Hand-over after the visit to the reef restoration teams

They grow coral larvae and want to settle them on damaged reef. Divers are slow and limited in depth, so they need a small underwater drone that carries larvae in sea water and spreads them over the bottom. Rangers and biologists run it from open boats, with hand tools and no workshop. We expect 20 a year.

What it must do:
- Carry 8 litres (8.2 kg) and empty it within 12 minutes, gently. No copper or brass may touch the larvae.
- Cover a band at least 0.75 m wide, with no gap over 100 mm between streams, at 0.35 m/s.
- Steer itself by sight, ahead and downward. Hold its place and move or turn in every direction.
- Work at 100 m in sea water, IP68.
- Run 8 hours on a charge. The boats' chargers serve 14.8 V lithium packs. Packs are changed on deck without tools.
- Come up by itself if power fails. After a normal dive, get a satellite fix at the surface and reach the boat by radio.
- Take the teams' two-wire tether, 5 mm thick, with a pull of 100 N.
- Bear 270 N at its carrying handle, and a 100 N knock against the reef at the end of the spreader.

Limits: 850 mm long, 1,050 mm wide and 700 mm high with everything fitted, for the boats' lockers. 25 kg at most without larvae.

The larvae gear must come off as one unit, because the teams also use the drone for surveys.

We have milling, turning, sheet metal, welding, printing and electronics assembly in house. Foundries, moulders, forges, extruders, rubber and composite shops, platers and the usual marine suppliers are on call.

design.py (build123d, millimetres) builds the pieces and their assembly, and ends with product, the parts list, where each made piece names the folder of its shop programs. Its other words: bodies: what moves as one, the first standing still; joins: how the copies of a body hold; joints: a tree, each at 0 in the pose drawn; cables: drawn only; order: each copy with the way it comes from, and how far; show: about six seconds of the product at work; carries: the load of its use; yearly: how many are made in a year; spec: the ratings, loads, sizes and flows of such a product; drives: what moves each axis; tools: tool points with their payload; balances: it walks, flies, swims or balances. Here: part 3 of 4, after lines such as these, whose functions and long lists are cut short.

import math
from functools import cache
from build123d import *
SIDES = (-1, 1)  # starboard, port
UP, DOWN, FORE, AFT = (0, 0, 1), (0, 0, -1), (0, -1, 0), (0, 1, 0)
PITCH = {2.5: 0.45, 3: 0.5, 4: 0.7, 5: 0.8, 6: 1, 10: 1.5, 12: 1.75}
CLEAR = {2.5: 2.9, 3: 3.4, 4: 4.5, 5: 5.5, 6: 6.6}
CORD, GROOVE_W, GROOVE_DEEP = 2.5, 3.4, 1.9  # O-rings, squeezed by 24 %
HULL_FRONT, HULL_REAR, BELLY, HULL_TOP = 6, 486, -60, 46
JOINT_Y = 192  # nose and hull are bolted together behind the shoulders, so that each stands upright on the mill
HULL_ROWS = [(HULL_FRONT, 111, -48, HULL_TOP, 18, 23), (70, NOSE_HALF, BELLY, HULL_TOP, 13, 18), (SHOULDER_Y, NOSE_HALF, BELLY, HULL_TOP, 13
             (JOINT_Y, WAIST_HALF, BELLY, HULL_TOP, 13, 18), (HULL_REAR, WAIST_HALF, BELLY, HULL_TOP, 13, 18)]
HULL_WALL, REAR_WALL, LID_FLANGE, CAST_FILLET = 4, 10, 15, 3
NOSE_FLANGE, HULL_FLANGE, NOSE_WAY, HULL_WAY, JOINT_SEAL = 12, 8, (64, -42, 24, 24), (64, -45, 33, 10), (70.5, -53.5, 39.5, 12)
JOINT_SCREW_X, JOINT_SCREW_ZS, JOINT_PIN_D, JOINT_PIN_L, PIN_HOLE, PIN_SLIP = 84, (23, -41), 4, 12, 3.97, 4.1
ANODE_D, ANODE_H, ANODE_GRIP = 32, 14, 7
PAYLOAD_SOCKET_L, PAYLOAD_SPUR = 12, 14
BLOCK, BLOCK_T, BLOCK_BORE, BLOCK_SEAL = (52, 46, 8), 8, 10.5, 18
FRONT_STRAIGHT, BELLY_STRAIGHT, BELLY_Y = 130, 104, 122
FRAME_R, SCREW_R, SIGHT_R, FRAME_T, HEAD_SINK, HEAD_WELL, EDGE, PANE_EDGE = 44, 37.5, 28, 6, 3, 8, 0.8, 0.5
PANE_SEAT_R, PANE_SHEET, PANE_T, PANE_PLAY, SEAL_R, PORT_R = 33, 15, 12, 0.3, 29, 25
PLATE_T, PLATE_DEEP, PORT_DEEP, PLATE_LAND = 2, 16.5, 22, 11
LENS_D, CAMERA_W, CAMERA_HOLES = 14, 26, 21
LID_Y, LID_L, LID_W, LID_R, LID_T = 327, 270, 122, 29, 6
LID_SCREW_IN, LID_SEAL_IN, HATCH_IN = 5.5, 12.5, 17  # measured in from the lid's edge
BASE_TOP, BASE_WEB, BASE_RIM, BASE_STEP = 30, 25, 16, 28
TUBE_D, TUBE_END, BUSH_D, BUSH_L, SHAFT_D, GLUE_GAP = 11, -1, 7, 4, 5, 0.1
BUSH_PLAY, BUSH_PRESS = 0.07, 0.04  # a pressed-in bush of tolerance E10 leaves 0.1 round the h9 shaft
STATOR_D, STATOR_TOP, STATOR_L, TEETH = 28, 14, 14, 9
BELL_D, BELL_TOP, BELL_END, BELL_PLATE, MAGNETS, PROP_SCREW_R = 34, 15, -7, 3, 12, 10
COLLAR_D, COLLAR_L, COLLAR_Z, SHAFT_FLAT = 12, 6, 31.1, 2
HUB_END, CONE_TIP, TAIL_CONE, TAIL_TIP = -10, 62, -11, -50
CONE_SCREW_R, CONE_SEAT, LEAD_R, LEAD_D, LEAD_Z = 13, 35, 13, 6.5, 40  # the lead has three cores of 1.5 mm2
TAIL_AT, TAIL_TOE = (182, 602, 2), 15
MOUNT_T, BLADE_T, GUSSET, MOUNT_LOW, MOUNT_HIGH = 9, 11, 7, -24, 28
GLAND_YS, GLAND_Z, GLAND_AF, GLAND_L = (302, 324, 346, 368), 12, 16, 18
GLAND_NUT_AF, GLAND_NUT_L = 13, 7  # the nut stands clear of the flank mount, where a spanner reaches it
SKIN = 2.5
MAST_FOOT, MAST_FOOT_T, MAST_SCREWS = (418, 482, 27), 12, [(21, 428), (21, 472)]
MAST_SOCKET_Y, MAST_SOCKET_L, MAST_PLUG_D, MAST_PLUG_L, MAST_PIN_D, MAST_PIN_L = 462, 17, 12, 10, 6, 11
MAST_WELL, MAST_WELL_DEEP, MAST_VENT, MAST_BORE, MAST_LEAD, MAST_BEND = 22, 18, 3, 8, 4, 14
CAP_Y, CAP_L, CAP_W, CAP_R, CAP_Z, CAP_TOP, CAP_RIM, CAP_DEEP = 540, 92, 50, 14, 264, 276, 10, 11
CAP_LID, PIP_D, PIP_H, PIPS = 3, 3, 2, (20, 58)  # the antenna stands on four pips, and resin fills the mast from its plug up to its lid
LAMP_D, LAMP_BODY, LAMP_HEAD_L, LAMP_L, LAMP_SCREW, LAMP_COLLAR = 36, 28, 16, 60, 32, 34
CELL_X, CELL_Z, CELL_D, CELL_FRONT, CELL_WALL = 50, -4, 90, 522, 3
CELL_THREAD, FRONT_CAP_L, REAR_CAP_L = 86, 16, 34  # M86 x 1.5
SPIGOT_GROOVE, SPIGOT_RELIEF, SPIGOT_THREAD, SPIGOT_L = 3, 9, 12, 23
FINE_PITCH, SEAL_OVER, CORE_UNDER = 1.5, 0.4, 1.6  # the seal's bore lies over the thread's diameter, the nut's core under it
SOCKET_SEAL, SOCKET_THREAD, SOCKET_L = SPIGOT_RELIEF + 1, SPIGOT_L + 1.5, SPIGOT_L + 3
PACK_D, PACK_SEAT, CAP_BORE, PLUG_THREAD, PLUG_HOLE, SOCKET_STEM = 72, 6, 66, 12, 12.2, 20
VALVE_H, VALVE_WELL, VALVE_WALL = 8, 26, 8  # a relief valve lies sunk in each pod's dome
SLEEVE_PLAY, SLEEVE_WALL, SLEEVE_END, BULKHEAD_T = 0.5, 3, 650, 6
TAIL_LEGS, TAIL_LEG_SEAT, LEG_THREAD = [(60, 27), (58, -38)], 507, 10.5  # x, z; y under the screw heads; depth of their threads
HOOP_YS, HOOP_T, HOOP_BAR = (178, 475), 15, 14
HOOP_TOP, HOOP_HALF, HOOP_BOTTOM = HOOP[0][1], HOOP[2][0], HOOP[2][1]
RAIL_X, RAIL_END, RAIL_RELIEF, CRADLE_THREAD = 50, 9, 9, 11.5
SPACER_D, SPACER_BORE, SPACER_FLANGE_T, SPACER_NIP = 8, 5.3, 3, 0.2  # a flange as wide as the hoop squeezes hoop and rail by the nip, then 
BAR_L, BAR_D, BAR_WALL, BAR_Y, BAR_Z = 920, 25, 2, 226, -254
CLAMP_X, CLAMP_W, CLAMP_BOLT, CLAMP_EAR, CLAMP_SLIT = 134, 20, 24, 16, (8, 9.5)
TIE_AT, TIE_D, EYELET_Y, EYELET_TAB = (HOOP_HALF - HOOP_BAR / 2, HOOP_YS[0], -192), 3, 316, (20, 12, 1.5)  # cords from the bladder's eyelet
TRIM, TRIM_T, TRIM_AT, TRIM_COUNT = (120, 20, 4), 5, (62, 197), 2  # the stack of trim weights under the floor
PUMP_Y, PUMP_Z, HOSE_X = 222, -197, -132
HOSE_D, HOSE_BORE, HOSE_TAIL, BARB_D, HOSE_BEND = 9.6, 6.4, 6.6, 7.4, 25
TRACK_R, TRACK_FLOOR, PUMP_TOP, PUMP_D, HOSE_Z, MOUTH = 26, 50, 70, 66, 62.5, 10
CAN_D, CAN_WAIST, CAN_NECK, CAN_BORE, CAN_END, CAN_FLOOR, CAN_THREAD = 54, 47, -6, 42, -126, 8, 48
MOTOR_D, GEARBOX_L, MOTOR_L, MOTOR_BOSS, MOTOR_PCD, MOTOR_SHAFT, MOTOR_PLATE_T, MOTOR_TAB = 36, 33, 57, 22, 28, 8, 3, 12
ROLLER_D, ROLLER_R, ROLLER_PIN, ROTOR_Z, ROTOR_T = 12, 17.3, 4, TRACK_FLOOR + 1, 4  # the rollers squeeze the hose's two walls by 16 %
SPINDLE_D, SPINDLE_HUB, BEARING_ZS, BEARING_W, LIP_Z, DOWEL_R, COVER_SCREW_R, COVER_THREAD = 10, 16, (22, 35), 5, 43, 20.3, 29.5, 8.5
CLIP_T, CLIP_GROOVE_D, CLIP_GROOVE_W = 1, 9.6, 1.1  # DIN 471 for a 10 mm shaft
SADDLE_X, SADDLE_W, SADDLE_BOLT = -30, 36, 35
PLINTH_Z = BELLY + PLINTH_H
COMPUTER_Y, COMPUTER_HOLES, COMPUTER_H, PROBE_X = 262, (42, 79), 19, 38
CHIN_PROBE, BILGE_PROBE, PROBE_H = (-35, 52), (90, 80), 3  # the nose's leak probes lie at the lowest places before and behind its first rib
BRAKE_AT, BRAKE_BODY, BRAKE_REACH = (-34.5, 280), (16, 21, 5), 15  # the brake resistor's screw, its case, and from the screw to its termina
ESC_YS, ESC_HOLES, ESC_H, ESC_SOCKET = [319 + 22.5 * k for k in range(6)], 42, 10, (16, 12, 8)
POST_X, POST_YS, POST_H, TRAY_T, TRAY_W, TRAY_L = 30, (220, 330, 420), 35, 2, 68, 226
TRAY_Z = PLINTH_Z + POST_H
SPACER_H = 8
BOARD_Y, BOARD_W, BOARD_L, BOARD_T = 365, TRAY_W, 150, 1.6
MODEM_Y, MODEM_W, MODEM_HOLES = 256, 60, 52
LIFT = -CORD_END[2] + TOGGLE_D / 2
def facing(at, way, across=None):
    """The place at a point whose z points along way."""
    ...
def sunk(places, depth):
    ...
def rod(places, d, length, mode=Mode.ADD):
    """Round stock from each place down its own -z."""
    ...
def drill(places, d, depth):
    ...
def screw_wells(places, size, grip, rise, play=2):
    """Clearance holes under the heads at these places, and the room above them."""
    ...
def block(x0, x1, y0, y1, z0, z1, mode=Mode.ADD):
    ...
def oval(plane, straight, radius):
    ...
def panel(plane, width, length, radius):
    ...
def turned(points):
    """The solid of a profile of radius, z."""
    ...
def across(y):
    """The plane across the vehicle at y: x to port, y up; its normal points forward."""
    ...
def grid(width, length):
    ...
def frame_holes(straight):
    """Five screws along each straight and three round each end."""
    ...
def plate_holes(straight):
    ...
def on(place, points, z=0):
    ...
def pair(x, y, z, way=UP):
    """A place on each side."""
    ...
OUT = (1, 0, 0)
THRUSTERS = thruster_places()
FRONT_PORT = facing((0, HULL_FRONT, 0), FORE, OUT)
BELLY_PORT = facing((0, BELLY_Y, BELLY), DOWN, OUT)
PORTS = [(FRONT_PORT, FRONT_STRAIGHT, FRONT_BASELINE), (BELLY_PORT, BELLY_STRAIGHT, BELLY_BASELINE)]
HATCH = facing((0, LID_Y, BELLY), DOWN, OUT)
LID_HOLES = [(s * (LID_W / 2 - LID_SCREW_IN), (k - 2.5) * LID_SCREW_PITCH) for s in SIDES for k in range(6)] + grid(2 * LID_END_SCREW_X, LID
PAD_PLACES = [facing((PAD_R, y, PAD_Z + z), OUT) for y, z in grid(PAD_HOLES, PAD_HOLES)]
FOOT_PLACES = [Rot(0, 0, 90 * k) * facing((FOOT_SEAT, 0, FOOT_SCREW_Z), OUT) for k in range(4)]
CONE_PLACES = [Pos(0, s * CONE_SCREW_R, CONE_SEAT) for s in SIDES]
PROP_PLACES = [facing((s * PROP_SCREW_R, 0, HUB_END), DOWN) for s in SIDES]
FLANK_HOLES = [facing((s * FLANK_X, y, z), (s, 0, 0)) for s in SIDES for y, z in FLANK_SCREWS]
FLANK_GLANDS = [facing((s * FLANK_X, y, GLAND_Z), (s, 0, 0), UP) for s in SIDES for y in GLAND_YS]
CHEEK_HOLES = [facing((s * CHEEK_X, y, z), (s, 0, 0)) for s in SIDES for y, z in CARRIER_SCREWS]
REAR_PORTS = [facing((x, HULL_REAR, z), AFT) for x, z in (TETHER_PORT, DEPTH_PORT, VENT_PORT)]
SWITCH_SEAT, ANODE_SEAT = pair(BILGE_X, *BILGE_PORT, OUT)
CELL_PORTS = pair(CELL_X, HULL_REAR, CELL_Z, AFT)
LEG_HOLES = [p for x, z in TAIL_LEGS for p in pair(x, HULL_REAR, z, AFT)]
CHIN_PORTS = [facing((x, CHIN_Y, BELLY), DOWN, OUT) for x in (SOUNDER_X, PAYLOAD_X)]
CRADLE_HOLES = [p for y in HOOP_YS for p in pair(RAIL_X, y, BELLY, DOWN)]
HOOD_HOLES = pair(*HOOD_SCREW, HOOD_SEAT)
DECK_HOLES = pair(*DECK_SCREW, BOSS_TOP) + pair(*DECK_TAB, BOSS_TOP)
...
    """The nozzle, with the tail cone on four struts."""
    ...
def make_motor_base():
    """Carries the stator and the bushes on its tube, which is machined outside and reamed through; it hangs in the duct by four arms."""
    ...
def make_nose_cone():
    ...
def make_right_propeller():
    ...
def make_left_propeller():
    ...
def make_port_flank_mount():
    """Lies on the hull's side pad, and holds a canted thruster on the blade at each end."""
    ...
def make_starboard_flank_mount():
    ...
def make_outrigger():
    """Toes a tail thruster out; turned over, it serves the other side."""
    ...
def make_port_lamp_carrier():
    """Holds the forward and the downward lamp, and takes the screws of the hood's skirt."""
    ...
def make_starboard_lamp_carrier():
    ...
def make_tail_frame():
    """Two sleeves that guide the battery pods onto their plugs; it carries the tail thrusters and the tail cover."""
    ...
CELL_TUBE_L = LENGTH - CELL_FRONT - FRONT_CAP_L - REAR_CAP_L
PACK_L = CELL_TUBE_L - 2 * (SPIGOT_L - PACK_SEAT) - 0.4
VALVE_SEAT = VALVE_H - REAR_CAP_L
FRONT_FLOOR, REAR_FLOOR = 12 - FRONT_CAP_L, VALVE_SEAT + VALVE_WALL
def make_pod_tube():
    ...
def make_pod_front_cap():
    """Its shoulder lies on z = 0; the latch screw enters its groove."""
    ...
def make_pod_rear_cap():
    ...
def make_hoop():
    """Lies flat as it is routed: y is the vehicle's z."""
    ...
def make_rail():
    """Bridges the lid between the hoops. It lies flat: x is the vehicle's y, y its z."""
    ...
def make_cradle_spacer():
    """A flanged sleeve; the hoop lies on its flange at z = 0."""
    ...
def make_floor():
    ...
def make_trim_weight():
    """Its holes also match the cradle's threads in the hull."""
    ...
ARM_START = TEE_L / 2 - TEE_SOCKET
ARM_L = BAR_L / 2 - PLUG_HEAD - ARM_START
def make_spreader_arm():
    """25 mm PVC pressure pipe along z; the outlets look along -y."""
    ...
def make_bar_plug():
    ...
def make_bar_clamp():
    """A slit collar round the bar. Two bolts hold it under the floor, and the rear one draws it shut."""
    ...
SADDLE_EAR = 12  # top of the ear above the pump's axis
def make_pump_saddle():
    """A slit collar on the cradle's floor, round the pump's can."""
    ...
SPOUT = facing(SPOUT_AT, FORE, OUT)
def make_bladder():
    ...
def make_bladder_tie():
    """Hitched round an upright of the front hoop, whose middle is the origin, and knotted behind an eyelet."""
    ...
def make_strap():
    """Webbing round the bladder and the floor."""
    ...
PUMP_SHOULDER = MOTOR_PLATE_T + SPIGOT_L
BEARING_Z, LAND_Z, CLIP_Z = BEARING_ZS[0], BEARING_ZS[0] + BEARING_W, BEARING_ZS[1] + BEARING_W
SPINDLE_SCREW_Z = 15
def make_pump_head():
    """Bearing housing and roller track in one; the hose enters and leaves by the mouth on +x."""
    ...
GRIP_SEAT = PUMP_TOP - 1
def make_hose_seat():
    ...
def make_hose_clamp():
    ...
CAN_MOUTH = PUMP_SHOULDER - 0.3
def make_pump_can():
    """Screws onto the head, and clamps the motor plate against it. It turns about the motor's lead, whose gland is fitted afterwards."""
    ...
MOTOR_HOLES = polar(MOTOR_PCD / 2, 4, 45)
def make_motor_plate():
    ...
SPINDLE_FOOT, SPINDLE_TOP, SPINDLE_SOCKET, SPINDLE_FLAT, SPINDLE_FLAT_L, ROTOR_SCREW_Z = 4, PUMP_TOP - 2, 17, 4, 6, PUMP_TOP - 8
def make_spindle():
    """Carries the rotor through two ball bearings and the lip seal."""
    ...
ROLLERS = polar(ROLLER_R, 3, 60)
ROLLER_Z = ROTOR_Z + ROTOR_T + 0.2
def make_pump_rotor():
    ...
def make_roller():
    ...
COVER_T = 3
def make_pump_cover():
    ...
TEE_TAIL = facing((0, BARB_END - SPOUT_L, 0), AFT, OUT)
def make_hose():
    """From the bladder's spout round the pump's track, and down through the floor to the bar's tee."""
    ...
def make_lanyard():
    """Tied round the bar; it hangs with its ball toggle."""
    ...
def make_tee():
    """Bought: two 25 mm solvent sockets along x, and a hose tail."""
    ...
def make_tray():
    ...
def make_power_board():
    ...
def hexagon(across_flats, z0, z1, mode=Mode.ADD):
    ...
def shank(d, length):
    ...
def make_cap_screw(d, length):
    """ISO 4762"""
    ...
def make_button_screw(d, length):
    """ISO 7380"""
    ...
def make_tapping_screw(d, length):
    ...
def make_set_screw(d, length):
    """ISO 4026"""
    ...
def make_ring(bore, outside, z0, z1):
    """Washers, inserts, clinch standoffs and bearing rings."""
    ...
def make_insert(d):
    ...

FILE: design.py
@cache
def make_lock_nut(d):
    """ISO 10511"""
    flats, body, height = {4: (7, 3.2, 5), 5: (8, 4.7, 6.2)}[d]
    with BuildPart() as nut:
        hexagon(flats, 0, body)
        rod([Pos(0, 0, height)], 0.94 * flats, height - body)
        drill([Pos(0, 0, height)], d, height)
    return nut.part


def make_thin_nut():
    """ISO 4035 M12"""
    with BuildPart() as nut:
        hexagon(18, 0, 6)
        drill([Pos(0, 0, 6)], PLUG_THREAD, 6)
    return nut.part


@cache
def make_dowel(d, length):
    """ISO 2338"""
    with BuildPart() as pin:
        rod([Pos(0, 0, length)], d, length)
        chamfer(pin.edges().filter_by(GeomType.CIRCLE), 0.1 * d)
    return pin.part


def make_thumb_screw():
    with BuildPart() as screw:
        add(turned([(0, 11.5), (9.5, 11.5), (10, 11), (10, 8), (9.5, 7.5), (5, 7.5), (5, 0), *shank(5, 12)]))
    return screw.part


def make_post():
    with BuildPart() as post:
        hexagon(5.5, 0, POST_H)
        rod([Pos()], 3, 6)
        drill([Pos(0, 0, POST_H)], 3, 7)
    return post.part


@cache
def make_o_ring(bore):
    with BuildPart() as ring:
        Torus((bore + CORD) / 2, CORD / 2)
    return ring.part


def laid_o_ring(shape):
    """An O-ring as it lies in a groove along this outline."""
    path = shape.face().outer_wire()
    with BuildPart() as ring:
        with BuildSketch(Plane(origin=path @ 0, z_dir=path % 0)):
            Circle(CORD / 2)
        sweep(path=path)
    return ring.part


def make_window_seal(straight):
    return laid_o_ring(oval(Plane.XY, straight, SEAL_R))


def make_lid_seal():
    return laid_o_ring(hatch_outline(Plane.XY, LID_SEAL_IN))


def make_joint_seal():
    return laid_o_ring(passage(0, *JOINT_SEAL))


def make_bush():
    with BuildPart() as bush:
        bore, r = (SHAFT_D + BUSH_PLAY) / 2, (BUSH_D + BUSH_PRESS) / 2
        add(turned([(bore, 1), (5.5, 1), (5.5, 0), (r, 0), (r, 0.5 - BUSH_L), (r - 0.3, -BUSH_L), (bore, -BUSH_L)]))
    return bush.part


def make_stator():
    """Nine wound teeth, sealed in epoxy."""
    middle = STATOR_TOP - STATOR_L / 2
    with BuildPart() as stator:
        with BuildSketch(Plane.XY.offset(middle)):
            Circle(STATOR_D / 2)
            Circle(STATOR_D / 2 - 1.2, mode=Mode.SUBTRACT)
            with PolarLocations(STATOR_D / 2, TEETH, 180 / TEETH):
                Rectangle(4, 1.6, mode=Mode.SUBTRACT)
        extrude(amount=STATOR_L / 2 - 2, both=True)
        for k in range(TEETH):
            with Locations(Rot(0, 0, k * 360 / TEETH)):
                block(TUBE_D / 2 + 1, STATOR_D / 2 - 1, -2.3, 2.3, STATOR_TOP - STATOR_L + 0.5, STATOR_TOP - 0.5)
        rod([Pos(0, 0, STATOR_TOP)], TUBE_D + 4, STATOR_L)
        drill([Pos(0, 0, STATOR_TOP)], TUBE_D + GLUE_GAP, STATOR_L)
    return stator.part


def make_magnet_rotor():
    """Steel bell with its magnets, end plate and shaft."""
    floor, top, r = BELL_END + BELL_PLATE, COLLAR_Z + COLLAR_L + 1, SHAFT_D / 2 - 0.015
    with BuildPart() as rotor:
        add(turned([(0, BELL_END), (BELL_D / 2, BELL_END), (BELL_D / 2, BELL_TOP), (BELL_D / 2 - 1, BELL_TOP), (BELL_D / 2 - 1, floor), (5, floor), (5, TUBE_END - 1.1), (r, TUBE_END - 1.1), (r, top - 0.5), (r - 0.5, top), (0, top)]))
        for k in range(MAGNETS):
            with Locations(Rot(0, 0, k * 360 / MAGNETS)):
                block(STATOR_D / 2 + 0.4, BELL_D / 2 - 0.6, -2.8, 2.8, STATOR_TOP - STATOR_L + 1, STATOR_TOP - 1)
        drill(sunk(PROP_PLACES, BELL_END - HUB_END), 3, BELL_PLATE)
        block(SHAFT_FLAT, SHAFT_D, -3, 3, COLLAR_Z + 1, COLLAR_Z + COLLAR_L - 1, Mode.SUBTRACT)
    return rotor.part


def make_collar():
    with BuildPart() as collar:
        add(make_ring(SHAFT_D, COLLAR_D, 0, COLLAR_L))
        drill([facing((COLLAR_D / 2, 0, COLLAR_L / 2), OUT)], 3, COLLAR_D / 2)
    return collar.part


def make_lamp():
    """Its face lies on z = 0."""
    with BuildPart() as lamp:
        r, body = LAMP_D / 2, LAMP_BODY / 2
        add(turned([(0, -4), (r - 5, -4), (r - 5, 0), (r - 1, 0), (r, -1), (r, -LAMP_HEAD_L), (body, -LAMP_HEAD_L), (body, 3 - LAMP_L), (body - 3, -LAMP_L), (0, -LAMP_L)]))
        with Locations(Pos(0, 0, -4)):
            with PolarLocations(r + 0.5, 10, 18):
                Cylinder(1.6, 10, mode=Mode.SUBTRACT)
        drill([facing((body, 0, -LAMP_SCREW), OUT)], 3, 6)
    return lamp.part


def make_lamp_lens():
    with BuildPart() as lens:
        with BuildSketch(Plane.XZ):
            with BuildLine():
                Polyline((0, 3), (0, -4), (LAMP_D / 2 - 5, -4), (LAMP_D / 2 - 5, -1))
                RadiusArc((0, 3), (LAMP_D / 2 - 5, -1), 23)
            make_face()
        revolve(axis=Axis.Z)
    return lens.part


def make_camera():
    """Its mounting face lies on z = 0, and the lens looks along z."""
    with BuildPart() as camera:
        extrude(panel(Plane.XY, CAMERA_W, CAMERA_W, 2), amount=-14)
        rod([Pos(0, 0, 4)], LENS_D, 4)  # M12 lens
        drill([Pos(0, 0, 4)], 8, 1)
        drill(pair(CAMERA_HOLES / 2, 0, 0), 2.5, 6)
    return camera.part


def fitting(d, flats, body, length, bore=0, reach=12):
    """A hexagon on a threaded stem, with its seal under the hexagon; it seats on z = 0."""
    with BuildPart() as part:
        hexagon(flats, 0, 7)
        rod([Pos(0, 0, length)], body, length - 7)
        chamfer(part.edges().group_by(Axis.Z)[-1], 1)
        rod([Pos()], d, reach)
        if bore:
            drill([Pos(0, 0, length)], bore, length + reach)
    return part.part


def make_penetrator():
    """The body is screwed in empty; the lead is passed, and the nut squeezes the seal onto it without turning it."""
    with BuildPart() as gland:
        hexagon(GLAND_AF, 0, 7)
        rod([Pos(0, 0, GLAND_L)], 12, GLAND_L - 7)
        hexagon(GLAND_NUT_AF, GLAND_L - GLAND_NUT_L, GLAND_L)
        rod([Pos()], 10, 12)
        drill([Pos(0, 0, GLAND_L)], LEAD_D + 0.3, GLAND_L + 12)
    return gland.part


def make_depth_sensor():
    with BuildPart() as sensor:
        add(fitting(10, GLAND_AF, 12, 12))
        drill([Pos(0, 0, 12)], 3, 4)
    return sensor.part


def make_vent_plug():
    """Lets gas out, and takes the vacuum pump's probe for the leak test."""
    with BuildPart() as valve:
        add(fitting(10, GLAND_AF, 14, VALVE_H + 10))
        drill([Pos(0, 0, VALVE_H + 10)], 5, 3)
    return valve.part


def make_pod_valve():
    with BuildPart() as valve:
        hexagon(GLAND_AF, 0, VALVE_H - 1)
        rod([Pos(0, 0, VALVE_H)], 14, 1)
        rod([Pos()], 10, VALVE_WALL)
        drill([Pos(0, 0, VALVE_H)], 5, 3)
    return valve.part


def make_anode():
    """Wastes away in place of the hull's bare seats and threads; it sits on a blind thread, and seals nothing."""
    with BuildPart() as anode:
        rod([Pos(0, 0, ANODE_H)], ANODE_D, ANODE_H)
        fillet(anode.edges().group_by(Axis.Z)[-1], 5)
        screw_wells([Pos(0, 0, ANODE_GRIP)], 6, ANODE_GRIP, ANODE_H - ANODE_GRIP)
    return anode.part


def make_main_switch():
    return fitting(10, GLAND_AF, 15, 24)


def make_payload_socket():
    return fitting(10, GLAND_AF, 12, PAYLOAD_SOCKET_L)


def make_payload_plug():
    """An angled plug, moulded onto the pump's lead; its sleeve screws onto the socket."""
    top = PAYLOAD_SOCKET_L
    with BuildPart() as part:
        add(turned([(0, top), (6, top), (6, 7.5), (7.8, 7.5), (7.8, top + 3), (6, top + 5), (0, top + 5)]))
        rod([facing((PAYLOAD_SPUR, 0, top), OUT)], 7, 7)
    return part.part

def make_mast_socket():
    """The live side; the plug fits it at any turn."""
    with BuildPart() as part:
        add(fitting(10, GLAND_AF, MAST_PLUG_D, MAST_SOCKET_L, reach=16))
        drill([Pos(0, 0, MAST_SOCKET_L)], MAST_PIN_D + 0.1, MAST_PIN_L)
    return part.part


def make_mast_plug():
    """Moulded onto the antenna's lead."""
    with BuildPart() as part:
        rod([Pos(0, 0, MAST_PLUG_L)], MAST_PLUG_D, MAST_PLUG_L)
        rod([Pos()], MAST_PIN_D, MAST_PIN_L)
        chamfer(part.edges().group_by(Axis.Z)[0], 1)
    return part.part


def make_pod_socket():
    """The live side: its contacts lie deep in the rubber."""
    with BuildPart() as part:
        add(fitting(PLUG_THREAD, 22, 20, 22, reach=SOCKET_STEM))
        drill([Pos(0, 0, 22)], 12.1, 15)
    return part.part


def make_pod_plug():
    with BuildPart() as part:
        add(fitting(PLUG_THREAD, 22, 20, 13))
        rod([Pos(0, 0, 27)], 12, 14)
        chamfer(part.edges().group_by(Axis.Z)[-1], 1)
    return part.part


def make_cell_pack():
    with BuildPart() as pack:
        rod([Pos(0, 0, PACK_L)], PACK_D, PACK_L)
        fillet(pack.edges().filter_by(GeomType.CIRCLE), 1.5)
    return pack.part


def make_sounder():
    with BuildPart() as sounder:
        add(turned([(0, 18), (12, 18), (16, 14), (17, 9), (24, 9), (26, 7), (26, 0), (5, 0), (5, -24), (0, -24)]))
    return sounder.part


def make_antenna():
    with BuildPart() as antenna:
        extrude(panel(Plane.XY, CAP_W - 2 * CAP_RIM - 2, CAP_L - 2 * CAP_RIM - 2, 4), amount=2)
        block(-12.5, 12.5, -31, -6, 2, 7)
        block(-8, 8, 4, 30, 2, 5)
    return antenna.part


def make_potting():
    """Fills the mast's bore round the lead, and its cap all round the antenna."""
    with BuildPart() as resin:
        extrude(cap_outline(CAP_FLOOR, CAP_RIM), amount=CAP_DEEP)
        add(mast_bore(MAST_BORE))
        add(mast_bore(MAST_LEAD), mode=Mode.SUBTRACT)
        add(ANTENNA * make_antenna(), mode=Mode.SUBTRACT)
        drill(on(ANTENNA, grid(*PIPS)), PIP_D, PIP_H)
    return resin.part


def make_computer():
    """Heat plate, module and carrier board."""
    with BuildPart() as computer:
        block(-25, 25, -43.5, 43.5, 0, 6)
        block(-23, 23, -35, 35, 6, COMPUTER_H - 2)
        rod(on(Pos(), grid(*COMPUTER_HOLES), COMPUTER_H), 6, COMPUTER_H - 6)
        block(-25, 25, -43.5, 43.5, COMPUTER_H - 2, COMPUTER_H)
        for y in (-26, -8, 10, 27):
            block(-14, 14, y - 6, y + 6, COMPUTER_H, COMPUTER_H + 9)
        drill(on(Pos(), grid(*COMPUTER_HOLES), COMPUTER_H), CLEAR[3], COMPUTER_H)
    return computer.part


def make_speed_controller():
    with BuildPart() as esc:
        extrude(panel(Plane.XY, ESC_HOLES + 8, 22, 3), amount=2)
        extrude(panel(Plane.XY.offset(2), 33, 20, 2), amount=ESC_H - 2)
        length, width, height = ESC_SOCKET  # keyed three-pole socket for the motor
        block(0, length, -width / 2, width / 2, ESC_H, ESC_H + height)
        drill(pair(ESC_HOLES / 2, 0, 2), CLEAR[3], 2)
    return esc.part


def make_modem():
    with BuildPart() as modem:
        extrude(panel(Plane.XY, MODEM_W, MODEM_W, 3), amount=BOARD_T)
        block(-20, 20, -15, 15, BOARD_T, 10)
        block(-8, 8, -30, -16, BOARD_T, 15)
        block(-14, 14, 21, 29, BOARD_T, 11)
        drill(on(Pos(), grid(MODEM_HOLES, MODEM_HOLES), BOARD_T), 3.2, BOARD_T)
    return modem.part


def make_hose_tie():
    """A 3.6 mm cable tie, drawn shut round the hose behind a barb; the hose runs along y."""
    r, strap = HOSE_D / 2 - 0.1, 1.2
    with BuildPart() as tie:
        with BuildSketch(Plane.XZ):
            for reach, mode in ((r + strap, Mode.ADD), (r, Mode.SUBTRACT)):
                Circle(reach, mode=mode)
                Rectangle(reach, reach, align=Align.MAX, mode=mode)
        extrude(amount=1.8, both=True)
        with Locations((-r - strap / 2, 0, -r - 2.3)):
            Box(6.4, 6.2, 4.6)
    return tie.part


def make_leak_probe():
    with BuildPart() as probe:
        block(-4, 4, -9, 9, 0, PROBE_H)
    return probe.part


def make_brake_resistor():
    """TO-247, with its screw on the origin."""
    width, length, height = BRAKE_BODY
    with BuildPart() as resistor:
        block(-width / 2, width / 2, BRAKE_REACH - length, BRAKE_REACH, 0, height)
        drill([Pos(0, 0, height)], 3.6, height)
    return resistor.part


def make_gearbox():
    with BuildPart() as box:
        rod([Pos()], MOTOR_D, GEARBOX_L)
        rod([Pos(0, 0, 2.5)], MOTOR_BOSS, 2.5)
        drill(on(Pos(), MOTOR_HOLES), 3, 7)
        drill([Pos(0, 0, 2.5)], MOTOR_SHAFT + 0.2, 9.5)
    return box.part


def make_pump_motor():
    end = -GEARBOX_L - MOTOR_L
    with BuildPart() as motor:
        rod([Pos(0, 0, -GEARBOX_L)], MOTOR_D - 0.2, MOTOR_L)
        rod([Pos(0, 0, end)], 11.5, 2)
        for s in SIDES:
            block(s * (MOTOR_TAB - 0.25), s * (MOTOR_TAB + 0.25), -1.6, 1.6, end - 6, end)
    return motor.part


def make_gearbox_shaft():
    with BuildPart() as shaft:
        rod([Pos(0, 0, 20)], MOTOR_SHAFT, 27)
        block(MOTOR_SHAFT / 2 - 1, MOTOR_SHAFT, -4, 4, 5, 20, Mode.SUBTRACT)
    return shaft.part


def make_circlip():
    """DIN 471"""
    with BuildPart() as clip:
        with BuildSketch():
            Circle(6.6)
            with Locations((6, 0)):
                RectangleRounded(4.2, 7, 1.4)
            Circle(CLIP_GROOVE_D / 2, mode=Mode.SUBTRACT)
            Rectangle(10, 1, align=(Align.MIN, Align.CENTER), mode=Mode.SUBTRACT)
            with Locations((6.5, 2), (6.5, -2)):
                Circle(0.75, mode=Mode.SUBTRACT)
        extrude(amount=CLIP_T)
    return clip.part


def make_lip_seal():
    with BuildPart() as seal:
        add(turned([(10.6, 0), (11, 0.7), (11, 6.3), (10.6, 7), (9.4, 7), (9.4, 2), (7.1, 2), (7.1, 6.6), (6.6, 6.6), (5, 5), (6.5, 2), (6.5, 0)]))
    return seal.part


# ---------------------------------------------------------------- assembly

FLIP = Rot(180, 0, 0)
SEAL_SINK = GROOVE_DEEP - CORD / 2
SEAL_SEAT = SPIGOT_GROOVE + GROOVE_W / 2
CELL_TUBES = [p * Pos(0, 0, FRONT_CAP_L) for p in CELLS]
CELL_REARS = [p * Pos(0, 0, CELL_TUBE_L) * FLIP for p in CELL_TUBES]
PLATE_FACES = [(port * Pos(0, 0, PLATE_T - PLATE_DEEP), straight, baseline) for port, straight, baseline in PORTS]
CAMERAS = [place * Pos(s * baseline / 2, 0, -PLATE_T) for place, _, baseline in PLATE_FACES for s in SIDES]
PENETRATORS = [*FLANK_GLANDS, REAR_PORTS[0], PUMP * Pos(0, 0, CAN_END) * FLIP]
BAR = Pos(0, BAR_Y, BAR_Z)
ARMS = [BAR * facing((s * ARM_START, 0, 0), (s, 0, 0), (0, s, 0)) for s in SIDES]
CLAMP_EARS = [facing((x, y, FLOOR_Z - CLAMP_EAR), DOWN) for x, y in CLAMP_HOLES]
UNDER_FLOOR = lambda points: [facing((x, y, FLOOR_Z), DOWN) for x, y in points]
TURN_OVER = Pos(0, 0, 2 * TAIL_AT[2]) * Rot(0, 180, 0)
BOARD_Z = TRAY_Z + SPACER_H
LAMP_SCREWS = [p * LAMP_SCREW_PLACE for p in LAMPS]
COVER_INSERTS = TAIL_HOLES + SKIRT_HOLES + [facing((x, y, HOOP_BOTTOM), DOWN) for x, y in SADDLE_HOLES[1:]]
WEDGES = [facing((0, SLEEVE_END - k * THICK_FOAM_T, CELL_Z), FORE, (s, 0, 0)) for s, count in zip(SIDES, WEDGE_SLICES) for k in range(count)]
STERN_FLOATS = [facing((0, CELL_FRONT - BULKHEAD_T - THICK_FOAM_T, 0), AFT, (-1, 0, 0)), facing((0, CELL_FRONT - BULKHEAD_T, 0), FORE, OUT)]
FLOAT_SEATS = sunk(FLOAT_HOLES, -FOAM_T)
CHIN_SLOPE = math.degrees(math.atan2(BELLY - HULL_ROWS[0][2], HULL_ROWS[1][0] - HULL_FRONT))
NOSE_PROBES = [Pos(*CHIN_PROBE, hull_row(CHIN_PROBE[1])[2] + HULL_WALL) * Rot(CHIN_SLOPE, 0, 90), Pos(*BILGE_PROBE, BELLY + HULL_WALL)]
BRAKE = Pos(*BRAKE_AT, PLINTH_Z)
TRIM_WEIGHTS = [Pos(*TRIM_AT, FLOOR_Z - k * TRIM_T) for k in range(1, TRIM_COUNT + 1)]
TRIM_NUTS = sunk(UNDER_FLOOR(TRIM_HOLES), -TRIM_COUNT * TRIM_T)
CRADLE_SEATS = sunk(CRADLE_HOLES, HOOP_TOP - HOOP_BAR - BELLY)


def copies(piece, places):
    return [place * piece for place in places]


def both_ways(z, thickness):
    """A flat piece serves the port side as it lies, and the starboard side turned over."""
    return [Pos(0, 0, z + thickness) * Rot(0, 180, 0), Pos(0, 0, z)]


def each_thruster(*places):
    return [t * p for t in THRUSTERS for p in places or [Pos()]]


if __name__ == "__main__":
    assembly = Compound(children=[
        Pos() * make_hull(),  # Hull-1
        Pos() * make_nose(),  # Nose-1
        Pos(0, JOINT_Y - SEAL_SINK, 0) * make_joint_seal(),  # Joint seal-1
        *copies(make_dowel(JOINT_PIN_D, JOINT_PIN_L), sunk(JOINT_PINS, JOINT_PIN_L / 2)),  # Joint pin
        *copies(make_cap_screw(5, 16), sunk(JOINT_HOLES, -HULL_FLANGE)),  # Joint screw
        FRONT_PORT * make_front_frame(),  # Front frame-1
        BELLY_PORT * make_belly_frame(),  # Belly frame-1
        FRONT_PORT * Pos(0, 0, -PANE_T) * make_front_window(),  # Front window-1
        BELLY_PORT * Pos(0, 0, -PANE_T) * make_belly_window(),  # Belly window-1
        FRONT_PORT * Pos(0, 0, -PANE_T - SEAL_SINK) * make_window_seal(FRONT_STRAIGHT),  # Front window seal-1
        BELLY_PORT * Pos(0, 0, -PANE_T - SEAL_SINK) * make_window_seal(BELLY_STRAIGHT),  # Belly window seal-1
        *copies(make_cap_screw(4, 10), [p for port, straight, _ in PORTS for p in on(port, frame_holes(straight), FRAME_T - HEAD_SINK)]),  # Frame screw
        FRONT_PORT * Pos(0, 0, -PLATE_DEEP) * make_front_camera_plate(),  # Front camera plate-1
        BELLY_PORT * Pos(0, 0, -PLATE_DEEP) * make_belly_camera_plate(),  # Belly camera plate-1
        *copies(make_button_screw(3, 6), [p for place, straight, _ in PLATE_FACES for p in on(place, plate_holes(straight))]),  # Camera plate screw
        *copies(make_camera(), CAMERAS),  # Camera
        *copies(make_button_screw(2.5, 6), [c * p for c in CAMERAS for p in pair(CAMERA_HOLES / 2, 0, PLATE_T)]),  # Camera screw
        CHIN_PORTS[0] * make_fairing_block(),  # Fairing block-1
        CHIN_PORTS[0] * Pos(0, 0, SEAL_SINK) * make_o_ring(BLOCK_SEAL),  # Block seal-1
        CHIN_PORTS[0] * Pos(0, 0, BLOCK_T) * make_sounder(),  # Echo sounder-1
        CHIN_PORTS[1] * make_payload_socket(),  # Payload socket-1
        CHIN_PORTS[1] * make_payload_plug(),  # Payload plug-1
        *copies(make_penetrator(), PENETRATORS),  # Penetrator
        REAR_PORTS[1] * make_depth_sensor(),  # Depth sensor-1
        REAR_PORTS[2] * make_vent_plug(),  # Vent plug-1
        SWITCH_SEAT * make_main_switch(),  # Main switch-1
        ANODE_SEAT * make_anode(),  # Anode-1
        ANODE_SEAT * Pos(0, 0, ANODE_GRIP) * make_cap_screw(6, 16),  # Anode screw-1
        *copies(make_pod_plug(), CELL_PORTS),  # Pod plug
        MAST_SOCKET * make_mast_socket(),  # Mast socket-1

        Pos(0, LID_Y, BELLY) * make_lid(),  # Lid-1
        Pos(0, LID_Y, BELLY - SEAL_SINK) * make_lid_seal(),  # Lid seal-1
        *copies(make_cap_screw(4, 10), on(HATCH, LID_HOLES, LID_T - HEAD_SINK)),  # Lid screw
        Pos(0, COMPUTER_Y, PLINTH_Z) * make_computer(),  # Computer-1
        *copies(make_cap_screw(3, 25), on(Pos(), COMPUTER_SCREWS, PLINTH_Z + COMPUTER_H)),  # Computer screw
        *copies(make_speed_controller(), ESC_AT),  # Speed controller
        *copies(make_button_screw(3, 8), on(Pos(), ESC_SCREWS, PLINTH_Z + 2)),  # Controller screw
        *copies(make_leak_probe(), pair(PROBE_X, COMPUTER_Y, PLINTH_Z) + NOSE_PROBES),  # Leak probe
        BRAKE * make_brake_resistor(),  # Brake resistor-1
        BRAKE * Pos(0, 0, BRAKE_BODY[2]) * make_button_screw(3, 10),  # Resistor screw-1
        *copies(make_post(), on(Pos(), POSTS, PLINTH_Z)),  # Post
        Pos(0, LID_Y, TRAY_Z) * make_tray(),  # Tray-1
        *copies(make_button_screw(3, 6), on(Pos(), POSTS, TRAY_Z + TRAY_T)),  # Tray screw
        *copies(make_ring(3, 4.2, 0, SPACER_H), on(Pos(), SPACERS, TRAY_Z)),  # Standoff
        Pos(0, BOARD_Y, BOARD_Z) * make_power_board(),  # Power board-1
        Pos(0, MODEM_Y, BOARD_Z) * make_modem(),  # Tether modem-1
        *copies(make_button_screw(3, 6), on(Pos(), SPACERS, BOARD_Z + BOARD_T)),  # Board screw

        *copies(make_duct(), THRUSTERS),  # Duct
        *copies(make_motor_base(), THRUSTERS),  # Motor base
        *copies(make_bush(), each_thruster(Pos(0, 0, BASE_TOP), Pos(0, 0, TUBE_END) * FLIP)),  # Bush
        *copies(make_stator(), THRUSTERS),  # Stator
        *copies(make_magnet_rotor(), THRUSTERS),  # Magnet rotor
        *copies(make_collar(), each_thruster(Pos(0, 0, COLLAR_Z))),  # Collar
        *copies(make_set_screw(3, 4), each_thruster(facing((SHAFT_FLAT + 4, 0, COLLAR_Z + COLLAR_L / 2), OUT))),  # Collar screw
        *copies(make_left_propeller(), THRUSTERS[0::2]),  # Left propeller
        *copies(make_right_propeller(), THRUSTERS[1::2]),  # Right propeller
        *copies(make_button_screw(3, 6), each_thruster(*PROP_PLACES)),  # Propeller screw
        *copies(make_nose_cone(), THRUSTERS),  # Nose cone
        *copies(make_tapping_screw(2.9, 13), each_thruster(*CONE_PLACES)),  # Cone screw
        *copies(make_tapping_screw(2.9, 9.5), each_thruster(*FOOT_PLACES)),  # Arm screw
        *copies(make_insert(3), each_thruster(*PAD_PLACES)),  # Pad insert
        *copies(make_cap_screw(3, 12), each_thruster(*sunk(PAD_PLACES, -6))),  # Pad screw
        Pos() * make_starboard_flank_mount(),  # Starboard flank mount-1
        Pos() * make_port_flank_mount(),  # Port flank mount-1
        *copies(make_cap_screw(4, 16), sunk(FLANK_HOLES, -MOUNT_T)),  # Flank screw
        *copies(make_outrigger(), [TURN_OVER, Pos()]),  # Outrigger
        *copies(make_ring(4.3, 9, 0, 0.8), OUTRIGGER_SCREWS + OUTRIGGER_NUTS),  # Outrigger washer
        *copies(make_cap_screw(4, 55), sunk(OUTRIGGER_SCREWS, -0.8)),  # Outrigger screw
        *copies(make_lock_nut(4), sunk(OUTRIGGER_NUTS, -0.8)),  # Outrigger nut

        Pos() * make_starboard_lamp_carrier(),  # Starboard lamp carrier-1
        Pos() * make_port_lamp_carrier(),  # Port lamp carrier-1
        *copies(make_cap_screw(4, 14), sunk(CHEEK_HOLES, -7)),  # Carrier screw
        *copies(make_lamp(), LAMPS),  # Lamp
        *copies(make_lamp_lens(), LAMPS),  # Lamp lens
        *copies(make_cap_screw(3, 8), LAMP_SCREWS),  # Lamp screw

        Pos() * make_tail_frame(),  # Tail frame-1
        *copies(make_cap_screw(5, 30), sunk(LEG_HOLES, HULL_REAR - TAIL_LEG_SEAT)),  # Tail frame screw
        *copies(make_insert(4), COVER_INSERTS),  # Insert
        *copies(make_insert(5), LATCHES),  # Latch insert
        *copies(make_thumb_screw(), LATCHES),  # Latch screw
        *copies(make_pod_tube(), CELL_TUBES),  # Pod tube
        *copies(make_pod_front_cap(), CELL_TUBES),  # Pod front cap
        *copies(make_pod_rear_cap(), CELL_REARS),  # Pod rear cap
        *copies(make_o_ring(82), sunk(CELL_TUBES + CELL_REARS, -SEAL_SEAT)),  # Pod seal
        *copies(make_cell_pack(), sunk(CELL_TUBES, (PACK_L - CELL_TUBE_L) / 2)),  # Cell pack
        *copies(make_pod_socket(), [p * FLIP for p in CELLS]),  # Pod socket
        *copies(make_thin_nut(), sunk(CELL_TUBES, -FRONT_FLOOR)),  # Socket nut
        *copies(make_pod_valve(), [p * Pos(0, 0, VALVE_SEAT) * FLIP for p in CELL_REARS]),  # Pod valve

        Pos() * make_hood(),  # Hood-1
        Pos() * make_starboard_deck(),  # Starboard deck-1
        Pos() * make_port_deck(),  # Port deck-1
        Pos() * make_tail_cover(),  # Tail cover-1
        *copies(make_float(), both_ways(HULL_TOP, FOAM_T)),  # Float
        *copies(make_ring(4.3, FOAM_SCREW_HOLE, 0, FOAM_T), FLOAT_HOLES),  # Float sleeve
        *copies(make_ring(4.3, 12, 0, 1), FLOAT_SEATS),  # Float washer
        *copies(make_cap_screw(4, 30), sunk(FLOAT_SEATS, -1)),  # Float screw
        *copies(make_upper_float(), both_ways(HULL_TOP + FOAM_T, FOAM_T)),  # Upper float
        *copies(make_tail_float(), both_ways(SLEEVE_TOP, FOAM_T)),  # Tail float
        *copies(make_upper_tail_float(), both_ways(SLEEVE_TOP + FOAM_T, FOAM_T)),  # Upper tail float
        Pos(0, 0, HULL_TOP) * make_nose_float(),  # Nose float-1
        Pos(0, 0, HULL_TOP) * make_brow_float(),  # Brow float-1
        Pos(0, 0, HULL_TOP) * make_centre_float(),  # Centre float-1

        Pos(0, 0, SPINE_ROOF - FOAM_T) * make_spine_float(),  # Spine float-1
        *copies(make_wedge_float(), WEDGES),  # Wedge float
        *copies(make_stern_float(), STERN_FLOATS),  # Stern float
        *copies(make_button_screw(4, 10), sunk(HOOD_HOLES + DECK_HOLES, -SKIN)),  # Fairing screw
        *copies(make_button_screw(4, 8), sunk(TAIL_HOLES, -SKIN) + sunk(SKIRT_HOLES, -3)),  # Cover screw
        Pos() * make_spine(),  # Spine-1
        *copies(make_cap_screw(4, 16), sunk(SPINE_HOLES, -9)),  # Spine screw
        Pos() * make_mast(),  # Mast-1
        *copies(make_cap_screw(5, 20), sunk(MAST_HOLES, -MAST_FOOT_T)),  # Mast screw
        HANDLE_HOLES[1] * make_insert(6),  # Handle insert-1
        MAST_PLUG * make_mast_plug(),  # Mast plug-1
        ANTENNA * make_antenna(),  # Antenna-1
        Pos() * make_potting(),  # Potting-1
        Pos(0, CAP_Y, CAP_TOP) * make_mast_lid(),  # Mast lid-1
        *copies(make_tapping_screw(2.9, 9.5), on(Pos(0, CAP_Y), CAP_HOLES, CAP_TOP + CAP_LID)),  # Mast lid screw
        Pos() * make_handle(),  # Handle-1
        *copies(make_ring(6.4, 12, 0, 1.6), HANDLE_SCREWS),  # Handle washer
        *copies(make_cap_screw(6, 25), sunk(HANDLE_SCREWS, -1.6)),  # Handle screw

        *copies(make_hoop(), [Location(across(y + HOOP_T / 2)) for y in HOOP_YS]),  # Hoop
        *copies(make_rail(), [Location(Plane.YZ.offset(s * RAIL_X - HOOP_T / 2)) for s in SIDES]),  # Rail
        *copies(make_cradle_spacer(), [seat * FLIP for seat in CRADLE_SEATS]),  # Cradle spacer
        *copies(make_cap_screw(5, 45), sunk(CRADLE_SEATS, -SPACER_FLANGE_T)),  # Cradle screw
        Pos(0, 0, FLOOR_Z) * make_floor(),  # Floor-1
        *copies(make_tapping_screw(4.2, 16), UNDER_FLOOR(FLOOR_HOLES)),  # Floor screw
        *copies(make_trim_weight(), TRIM_WEIGHTS),  # Trim weight
        *copies(make_button_screw(5, 25), on(Pos(), TRIM_HOLES, HOOP_BOTTOM)),  # Trim bolt
        *copies(make_lock_nut(5), TRIM_NUTS),  # Trim nut
        Pos() * make_bladder(),  # Bladder-1
        Pos() * make_strap(),  # Strap-1
        *copies(make_bladder_tie(), [Pos(s * TIE_AT[0], *TIE_AT[1:]) for s in SIDES]),  # Bladder tie
        Pos() * make_hose(),  # Hose-1
        *copies(make_hose_tie(), [Pos(tail.position) for tail in sunk([SPOUT, BAR * TEE_TAIL], -5)]),  # Hose tie
        Pos() * make_lanyard(),  # Lanyard-1
        BAR * make_tee(),  # Tee-1
        *copies(make_spreader_arm(), ARMS),  # Spreader arm
        *copies(make_bar_plug(), sunk(ARMS, -ARM_L)),  # Bar plug
        *copies(make_bar_clamp(), [BAR * Pos(s * CLAMP_X, 0, 0) for s in SIDES]),  # Bar clamp
        *copies(make_button_screw(5, 30), on(Pos(), CLAMP_HOLES, HOOP_BOTTOM)),  # Clamp bolt
        *copies(make_ring(5.3, 10, 0, 1), CLAMP_EARS),  # Clamp washer
        *copies(make_lock_nut(5), sunk(CLAMP_EARS, -1)),  # Clamp nut

        Pos(SADDLE_X, PUMP_Y, PUMP_Z) * make_pump_saddle(),  # Pump saddle-1
        *copies(make_button_screw(4, 12), UNDER_FLOOR(SADDLE_HOLES[1:])),  # Saddle screw
        UNDER_FLOOR(SADDLE_HOLES)[0] * make_cap_screw(4, 60),  # Saddle bolt-1
        Pos(*SADDLE_HOLES[0], PUMP_Z + SADDLE_EAR) * make_lock_nut(4),  # Saddle nut-1
        PUMP * make_pump_head(),  # Pump head-1
        PUMP * make_pump_can(),  # Pump can-1
        PUMP * Pos(0, 0, PUMP_SHOULDER - SEAL_SEAT) * make_o_ring(44),  # Can seal-1
        PUMP * make_motor_plate(),  # Motor plate-1
        PUMP * Pos(DOWEL_R, 0, 0.5) * make_dowel(2, 6),  # Plate dowel-1
        PUMP * make_gearbox(),  # Pump gearbox-1
        PUMP * make_pump_motor(),  # Pump motor-1
        PUMP * make_gearbox_shaft(),  # Gearbox shaft-1
        *copies(make_button_screw(3, 8), on(PUMP, MOTOR_HOLES, MOTOR_PLATE_T)),  # Motor screw
        PUMP * make_spindle(),  # Spindle-1
        *copies(make_ring(SPINDLE_D, 12.9, 0, BEARING_W), [PUMP * Pos(0, 0, z) for z in BEARING_ZS]),  # Bearing inner ring
        *copies(make_ring(13, 19, 0, BEARING_W), [PUMP * Pos(0, 0, z) for z in BEARING_ZS]),  # Bearing outer ring
        PUMP * Pos(0, 0, CLIP_Z) * make_circlip(),  # Spindle clip-1
        PUMP * Pos(0, 0, LIP_Z) * make_lip_seal(),  # Lip seal-1
        PUMP * make_pump_rotor(),  # Pump rotor-1
        *copies(make_set_screw(4, 5), [PUMP * facing((r + 5, 0, z), OUT) for r, z in ((MOTOR_SHAFT / 2 - 1, SPINDLE_SCREW_Z), (SPINDLE_FLAT, ROTOR_SCREW_Z))]),  # Pump set screw
        *copies(make_dowel(ROLLER_PIN, 18), on(PUMP, ROLLERS, ROTOR_Z)),  # Roller pin
        *copies(make_roller(), on(PUMP, ROLLERS, ROLLER_Z)),  # Roller
        PUMP * make_hose_seat(),  # Hose seat-1
        PUMP * make_hose_clamp(),  # Hose clamp-1
        *copies(make_cap_screw(3, 25), on(PUMP, GRIP_HOLES, GRIP_SEAT)),  # Hose clamp screw
        PUMP * Pos(0, 0, PUMP_TOP) * make_pump_cover(),  # Pump cover-1
        *copies(make_button_screw(3, 10), on(PUMP, COVER_HOLES, PUMP_TOP + COVER_T)),  # Pump cover screw
    ])
    assembly.move(Pos(0, 0, LIFT))


# ---------------------------------------------------------------- product

LIME, BLACK, STEEL, ANODISED = "#8fd41e", "black plastic", "stainless steel", "#15181a anodised"
AL, POM, A4 = "aluminium 6061-T6", "acetal (POM)", "stainless steel 316"


def world(point):
    x, y, z = point
    return [round(x, 3), round(y, 3), round(z + LIFT, 3)]


def spot(place, x=0, y=0, z=0):
    return tuple((place * Pos(x, y, z)).position)


def way(place, x=0, y=0, z=1):
    return [round(v, 5) for v in Vector(spot(place, x, y, z)) - place.position]


def names(piece, first, last=None):
    return [f"{piece}-{k}" for k in range(first, (last or first) + 1)]


def made(name, material, finish, **more):
    return {name: {"folder": name.lower().replace(" ", "_"), "material": material, "finish": finish, **more}}


def unit(name, what, material, finish, grams, *threads, **more):
    return {name: {"bought": what, "material": material, "finish": finish, "grams": grams, **({"threads": list(threads)} if threads else {}), **more}}


def standard(what, *pieces, material=A4, finish=STEEL):
    return {name: {"bought": what, "material": material, "finish": finish} for name in pieces}


def thread(male, d, start, end, pitch=None):
    return {"male": male, "d": d, "pitch": pitch or PITCH[d], "from": list(start), "to": list(end)}


def stem(d, reach=12):
    return thread(True, d, (0, 0, 0), (0, 0, -reach))


def fine(male, d, z0, z1):
    return thread(male, d, (0, 0, z0), (0, 0, z1), FINE_PITCH)


MOTOR = "flooded brushless outrunner motor 2814, 14.8 V 350 W, 24 A"
GEAR_MOTOR = "planetary gear motor 36 mm, 12 V, 300 rpm, 0.6 N m"
CONNECTOR = "wet-mate bulkhead connector, 2 poles 10 A, M10 with O-ring, with its plug and locking sleeve"
MAST_CONNECTOR = "wet-mate bulkhead connector, push-fit, 4 ring contacts 1 A, M10 with O-ring, with its moulded plug"
LAMP = "subsea LED lamp 14.8 V 15 W, dimmable"
RELIEF_VALVE = "pressure relief valve with vacuum test port, opens outward at 0.7 bar, M10 with O-ring"
CAP_THREAD = fine(True, CELL_THREAD, SPIGOT_THREAD, SPIGOT_L)
NITRILE = {"material": "rubber NBR", "finish": "black rubber"}

PIECES = {
    **made("Hull", "aluminium A356", LIME + " paint"),  # heat-treated to T6
    **made("Lid", AL, ANODISED), **made("Front frame", AL, ANODISED), **made("Belly frame", AL, ANODISED),
    **made("Front window", "acrylic", "clear"), **made("Belly window", "acrylic", "clear"),
    **made("Front camera plate", "aluminium 5052-H32", ANODISED), **made("Belly camera plate", "aluminium 5052-H32", ANODISED),
    **made("Fairing block", POM, BLACK), **made("Tray", "aluminium 5052-H32", "aluminium"), **made("Power board", "FR4", "green"),
    **made("Hood", "PETG", LIME + " plastic"), **made("Starboard deck", "PETG", LIME + " plastic"), **made("Port deck", "PETG", LIME + " plastic"),
    **made("Tail cover", "PETG", BLACK), **made("Spine", "ASA", BLACK), **made("Mast", "ASA", BLACK), **made("Handle", "ASA", BLACK),
    **made("Mast lid", "acrylic", "clear"), **made("Float", "foam", "black foam"), **made("Tail float", "foam", "black foam"),
    **made("Upper float", "foam", "black foam"), **made("Upper tail float", "foam", "black foam"), **made("Nose float", "foam", "black foam"), **made("Wedge float", "foam", "black foam"),
    **made("Stern float", "foam", "black foam"),
    **made("Duct", "ASA", BLACK), **made("Motor base", "ASA", BLACK), **made("Nose cone", "ASA", BLACK),
    **made("Left propeller", "ASA", LIME + " plastic"), **made("Right propeller", "ASA", LIME + " plastic"),
    **made("Starboard flank mount", "ASA", BLACK), **made("Port flank mount", "ASA", BLACK), **made("Outrigger", "ASA", BLACK),
    **made("Starboard lamp carrier", "ASA", BLACK), **made("Port lamp carrier", "ASA", BLACK), **made("Tail frame", "ASA", BLACK),
    **made("Pod tube", AL, ANODISED, threads=[fine(False, CELL_THREAD, SOCKET_SEAL, SOCKET_THREAD), fine(False, CELL_THREAD, CELL_TUBE_L - SOCKET_SEAL, CELL_TUBE_L - SOCKET_THREAD)]),
    **made("Pod front cap", POM, BLACK, threads=[CAP_THREAD]), **made("Pod rear cap", POM, BLACK, threads=[CAP_THREAD, thread(False, 10, (0, 0, VALVE_SEAT), (0, 0, REAR_FLOOR))]),
    **made("Hoop", POM, BLACK), **made("Rail", "HDPE", BLACK), **made("Floor", "PC", "clear"), **made("Trim weight", A4, "black paint"),
    **made("Spreader arm", "PVC", BLACK), **made("Bar plug", "PVC", BLACK), **made("Bar clamp", "ASA", BLACK), **made("Pump saddle", "ASA", BLACK),
    **made("Pump head", POM, BLACK, threads=[fine(True, CAN_THREAD, PUMP_SHOULDER - SPIGOT_THREAD, PUMP_SHOULDER - SPIGOT_L)]),
    **made("Pump can", AL, ANODISED, threads=[fine(False, CAN_THREAD, CAN_MOUTH - SOCKET_SEAL, CAN_MOUTH - SOCKET_THREAD)]),
    **made("Motor plate", "aluminium 5052-H32", "aluminium"), **made("Spindle", A4, STEEL), **made("Pump rotor", AL, ANODISED),
    **made("Roller", POM, "white plastic"), **made("Pump cover", "acrylic", "clear"), **made("Hose seat", "ASA", BLACK), **made("Hose clamp", "ASA", BLACK),
    **made("Nose", "aluminium A356", LIME + " paint"),  # heat-treated to T6
    **made("Cradle spacer", A4, STEEL), **made("Brow float", "foam", "black foam"), **made("Centre float", "foam", "black foam"), **made("Spine float", "foam", "black foam"),

    **unit("Stator", MOTOR, "copper and electrical steel, potted in epoxy", "copper", 48),
    **unit("Magnet rotor", MOTOR, A4, STEEL, 62, *[thread(False, 3, (s * PROP_SCREW_R, 0, BELL_END), (s * PROP_SCREW_R, 0, BELL_END + BELL_PLATE)) for s in SIDES]),
    **unit("Bush", "flanged plain bush 5 x 7 x 5, flange 11, for use under water, swells under 0.1 %", "filled PPS with solid lubricant", "dark grey plastic", 0.24),
    **unit("Collar", "shaft collar 5 x 12 x 6", A4, STEEL, 4, thread(False, 3, (COLLAR_D / 2, 0, COLLAR_L / 2), (SHAFT_D / 2, 0, COLLAR_L / 2))),
    **unit("Lamp", LAMP, AL, ANODISED, 90, thread(False, 3, (LAMP_BODY / 2, 0, -LAMP_SCREW), (LAMP_BODY / 2 - 6, 0, -LAMP_SCREW))),
    **unit("Lamp lens", LAMP, "PC", "#e4f3f6 plastic", 4),
    **unit("Camera", "global-shutter USB board camera 5 V 1 W, M12 lens", "aluminium", BLACK, 18, *[thread(False, 2.5, (s * CAMERA_HOLES / 2, 0, 0), (s * CAMERA_HOLES / 2, 0, -6)) for s in SIDES]),
    **unit("Computer", "Jetson TX2 module on its carrier, with storage and inertial unit, 12 V 15 W", "aluminium", "grey", 150),
    **unit("Speed controller", "sensorless speed controller 14.8 V 30 A, reversing, with supply wires of 1.5 mm2 and a three-pole motor socket", "aluminium", "blue plastic", 20),
    **unit("Tether modem", "two-wire tether modem 12 V 2 W", "FR4", "blue plastic", 35),
    **unit("Antenna", "GNSS and Wi-Fi antenna module 5 V 0.5 W", "FR4", "#9fb0c0 plastic", 22),
    **unit("Potting", "clear polyurethane potting resin for use under water", "polyurethane", "clear", 23),
    **unit("Echo sounder", "through-hull echo sounder 5 V 0.5 W, M10 stem with O-ring", "ABS", "#2d5a86 plastic", 60, thread(True, 10, (0, 0, -BLOCK_T), (0, 0, -24))),
    **unit("Leak probe", "self-adhesive leak probe", "FR4", "white plastic", 1),
    **unit("Brake resistor", "pulse-rated power resistor 0.47 ohm 100 W, TO-247 with insulated back", "ceramic and epoxy", BLACK, 4),
    **unit("Penetrator", "compression cable gland M10 with O-ring, for 30 bar, with seals for cable of 4 to 6.5 mm", AL, ANODISED, 7, stem(10)),
    **unit("Depth sensor", "pressure sensor 30 bar 3.3 V, M10 with O-ring", A4, STEEL, 16, stem(10)),
    **unit("Vent plug", RELIEF_VALVE, AL, ANODISED, 10, stem(10)), **unit("Pod valve", "low-head " + RELIEF_VALVE, AL, ANODISED, 6, stem(10, VALVE_WALL)),
    **unit("Anode", "bolt-on zinc button anode 32 x 14 for M6", "zinc", "grey zinc steel", 69),
    **unit("Main switch", "sealed rotary switch 26 V 5 A, M10 with O-ring", AL, ANODISED, 13, stem(10)),
    **unit("Pod socket", "coaxial wet-mate socket 50 A, M12 with O-ring", A4, "black rubber", 40, stem(PLUG_THREAD, SOCKET_STEM)),
    **unit("Pod plug", "coaxial wet-mate plug 50 A, M12 with O-ring", A4, "black rubber", 35, stem(PLUG_THREAD)),
    **unit("Payload socket", CONNECTOR, A4, "black rubber", 22, stem(10)), **unit("Payload plug", CONNECTOR, "acetal and rubber", BLACK, 5),
    **unit("Mast socket", MAST_CONNECTOR, A4, "black rubber", 22, stem(10, 16)), **unit("Mast plug", MAST_CONNECTOR, "brass and rubber", "black rubber", 4),
    **unit("Cell pack", "lithium-ion battery pack 4S4P 18650, 14.8 V 13.6 Ah 40 A, with fuse, protection board and thermistor", "lithium cells", "blue plastic", 830),
    **unit("Front window seal", "O-ring 138 x 2.5", "rubber NBR", "black rubber", 2.7), **unit("Belly window seal", "O-ring 122 x 2.5", "rubber NBR", "black rubber", 2.4),
    **unit("Lid seal", "O-ring 205 x 2.5", "rubber NBR", "black rubber", 4), **unit("Joint seal", "O-ring 140 x 2.5", "rubber NBR", "black rubber", 2.7),
    **standard("ORING 82x2.5", "Pod seal", **NITRILE), **standard("ORING 44x2.5", "Can seal", **NITRILE), **standard("ORING 18x2.5", "Block seal", **NITRILE),
    **unit("Float washer", "large washer ISO 7093 M4, 4.3 x 12 x 1", A4, STEEL, 0.8), **unit("Float sleeve", "spacer sleeve 4.3 x 8 x 20, anodised aluminium", AL, ANODISED, 1.9),
    **unit("Post", "male-female hexagon standoff M3 x 35 + 6, 5.5 across flats, brass", "brass", "brass", 7, thread(True, 3, (0, 0, -0.75), (0, 0, -6)), thread(False, 3, (0, 0, POST_H), (0, 0, POST_H - 7))),
    **unit("Latch screw", "knurled thumb screw M5 x 12, with collar, head 20 x 11.5", A4, "blackened steel", 15.7, stem(5)),
    **unit("Bladder", "water bladder 8 litres, coated nylon, with a fill cap on top, a hose spout and two eyelets", "fabric", "black fabric", 220),
    **unit("Strap", "hook-and-loop webbing strap", "fabric", LIME + " fabric", 15),
    **unit("Bladder tie", "braided polyester cord 3 mm, 1.5 kN", "fabric", "black fabric", 1.5),
    **unit("Lanyard", "shock cord 3 mm with ball toggle", "rubber", "black rubber", 3),
    **unit("Hose", "silicone pump hose 6.4 x 9.6", "silicone", "black rubber", 16, tube=HOSE_D),
    **unit("Hose tie", "cable tie 3.6 x 140, nylon, 180 N", "pa66", BLACK, 0.71, flexible=True),
    **unit("Tee", "PVC solvent tee 25 mm with hose tail 6.4", "PVC", BLACK, 35),
    **unit("Pump gearbox", GEAR_MOTOR, "steel and zinc", "steel", 151.8, *[thread(False, 3, (x, y, 0), (x, y, -7)) for x, y in MOTOR_HOLES]),
    **unit("Pump motor", GEAR_MOTOR, "zinc steel", "grey zinc steel", 215), **unit("Gearbox shaft", GEAR_MOTOR, "steel C45", "steel", 11),
    **unit("Lip seal", "rotary pressure seal 10 x 22 x 7, short lip, 10 bar, FKM", "rubber", "black rubber", 4.6),
    **unit("Spindle clip", "circlip DIN 471 10 x 1", "stainless spring steel 301", STEEL, 0.5, flexible=True),
    **standard("BEARING 6800", "Bearing inner ring", "Bearing outer ring"),
    **standard("ISO4762 M3x8", "Lamp screw"), **standard("ISO4762 M3x12", "Pad screw"), **standard("ISO4762 M3x25", "Computer screw", "Hose clamp screw"),
    **standard("ISO4762 M4x10", "Frame screw", "Lid screw"), **standard("ISO4762 M4x14", "Carrier screw"),
    **standard("ISO4762 M4x16", "Flank screw", "Spine screw"), **standard("ISO4762 M4x55", "Outrigger screw"), **standard("ISO4762 M5x16", "Joint screw"), **standard("ISO4762 M5x20", "Mast screw"),
    **standard("ISO4762 M5x30", "Tail frame screw"), **standard("ISO7380 M5x30", "Clamp bolt"), **standard("ISO4762 M5x45", "Cradle screw"), **standard("ISO4762 M6x25", "Handle screw"),
    **standard("ISO4762 M6x16", "Anode screw"), **standard("ISO7380 M5x25", "Trim bolt"), **standard("ISO4762 M4x30", "Float screw"),
    **standard("ISO7380 M2.5x6", "Camera screw"), **standard("ISO7380 M3x6", "Camera plate screw", "Tray screw", "Board screw", "Propeller screw"),
    **standard("ISO7380 M3x8", "Controller screw", "Motor screw"), **standard("ISO7380 M3x10", "Pump cover screw", "Resistor screw"), **standard("ISO7380 M4x8", "Cover screw"),
    **standard("ISO7380 M4x10", "Fairing screw"), **standard("ISO7380 M4x12", "Saddle screw"), **standard("ISO4762 M4x60", "Saddle bolt"),
    **standard("TAPPING 2.9x9.5", "Arm screw", "Mast lid screw"), **standard("TAPPING 2.9x13", "Cone screw"), **standard("TAPPING 4.2x16", "Floor screw"),
    **standard("ISO4026 M3x4", "Collar screw"), **standard("ISO4026 M4x5", "Pump set screw"),
    **standard("ISO10511 M4", "Saddle nut", "Outrigger nut"), **standard("ISO10511 M5", "Clamp nut", "Trim nut"), **standard("ISO4035 M12", "Socket nut"),
    **standard("ISO7089 M4", "Outrigger washer"), **standard("ISO7089 M5", "Clamp washer"), **standard("ISO7089 M6", "Handle washer"),
    **standard("ISO2338 2x6", "Plate dowel"), **standard("ISO2338 4x12", "Joint pin"), **standard("ISO2338 4x18", "Roller pin"), **standard("STANDOFF M3x8", "Standoff"),
    **standard("INSERT M3x5.7", "Pad insert"), **standard("INSERT M4x6", "Insert"), **standard("INSERT M5x7", "Latch insert"), **standard("INSERT M6x8", "Handle insert"),
}

PROPELLERS = [f"{place} {side} propeller" for place in ("fore", "aft", "tail") for side in ("starboard", "port")]


def propeller(k):
    return f"{'Right' if k % 2 == 0 else 'Left'} propeller-{(k + 1) // 2}"
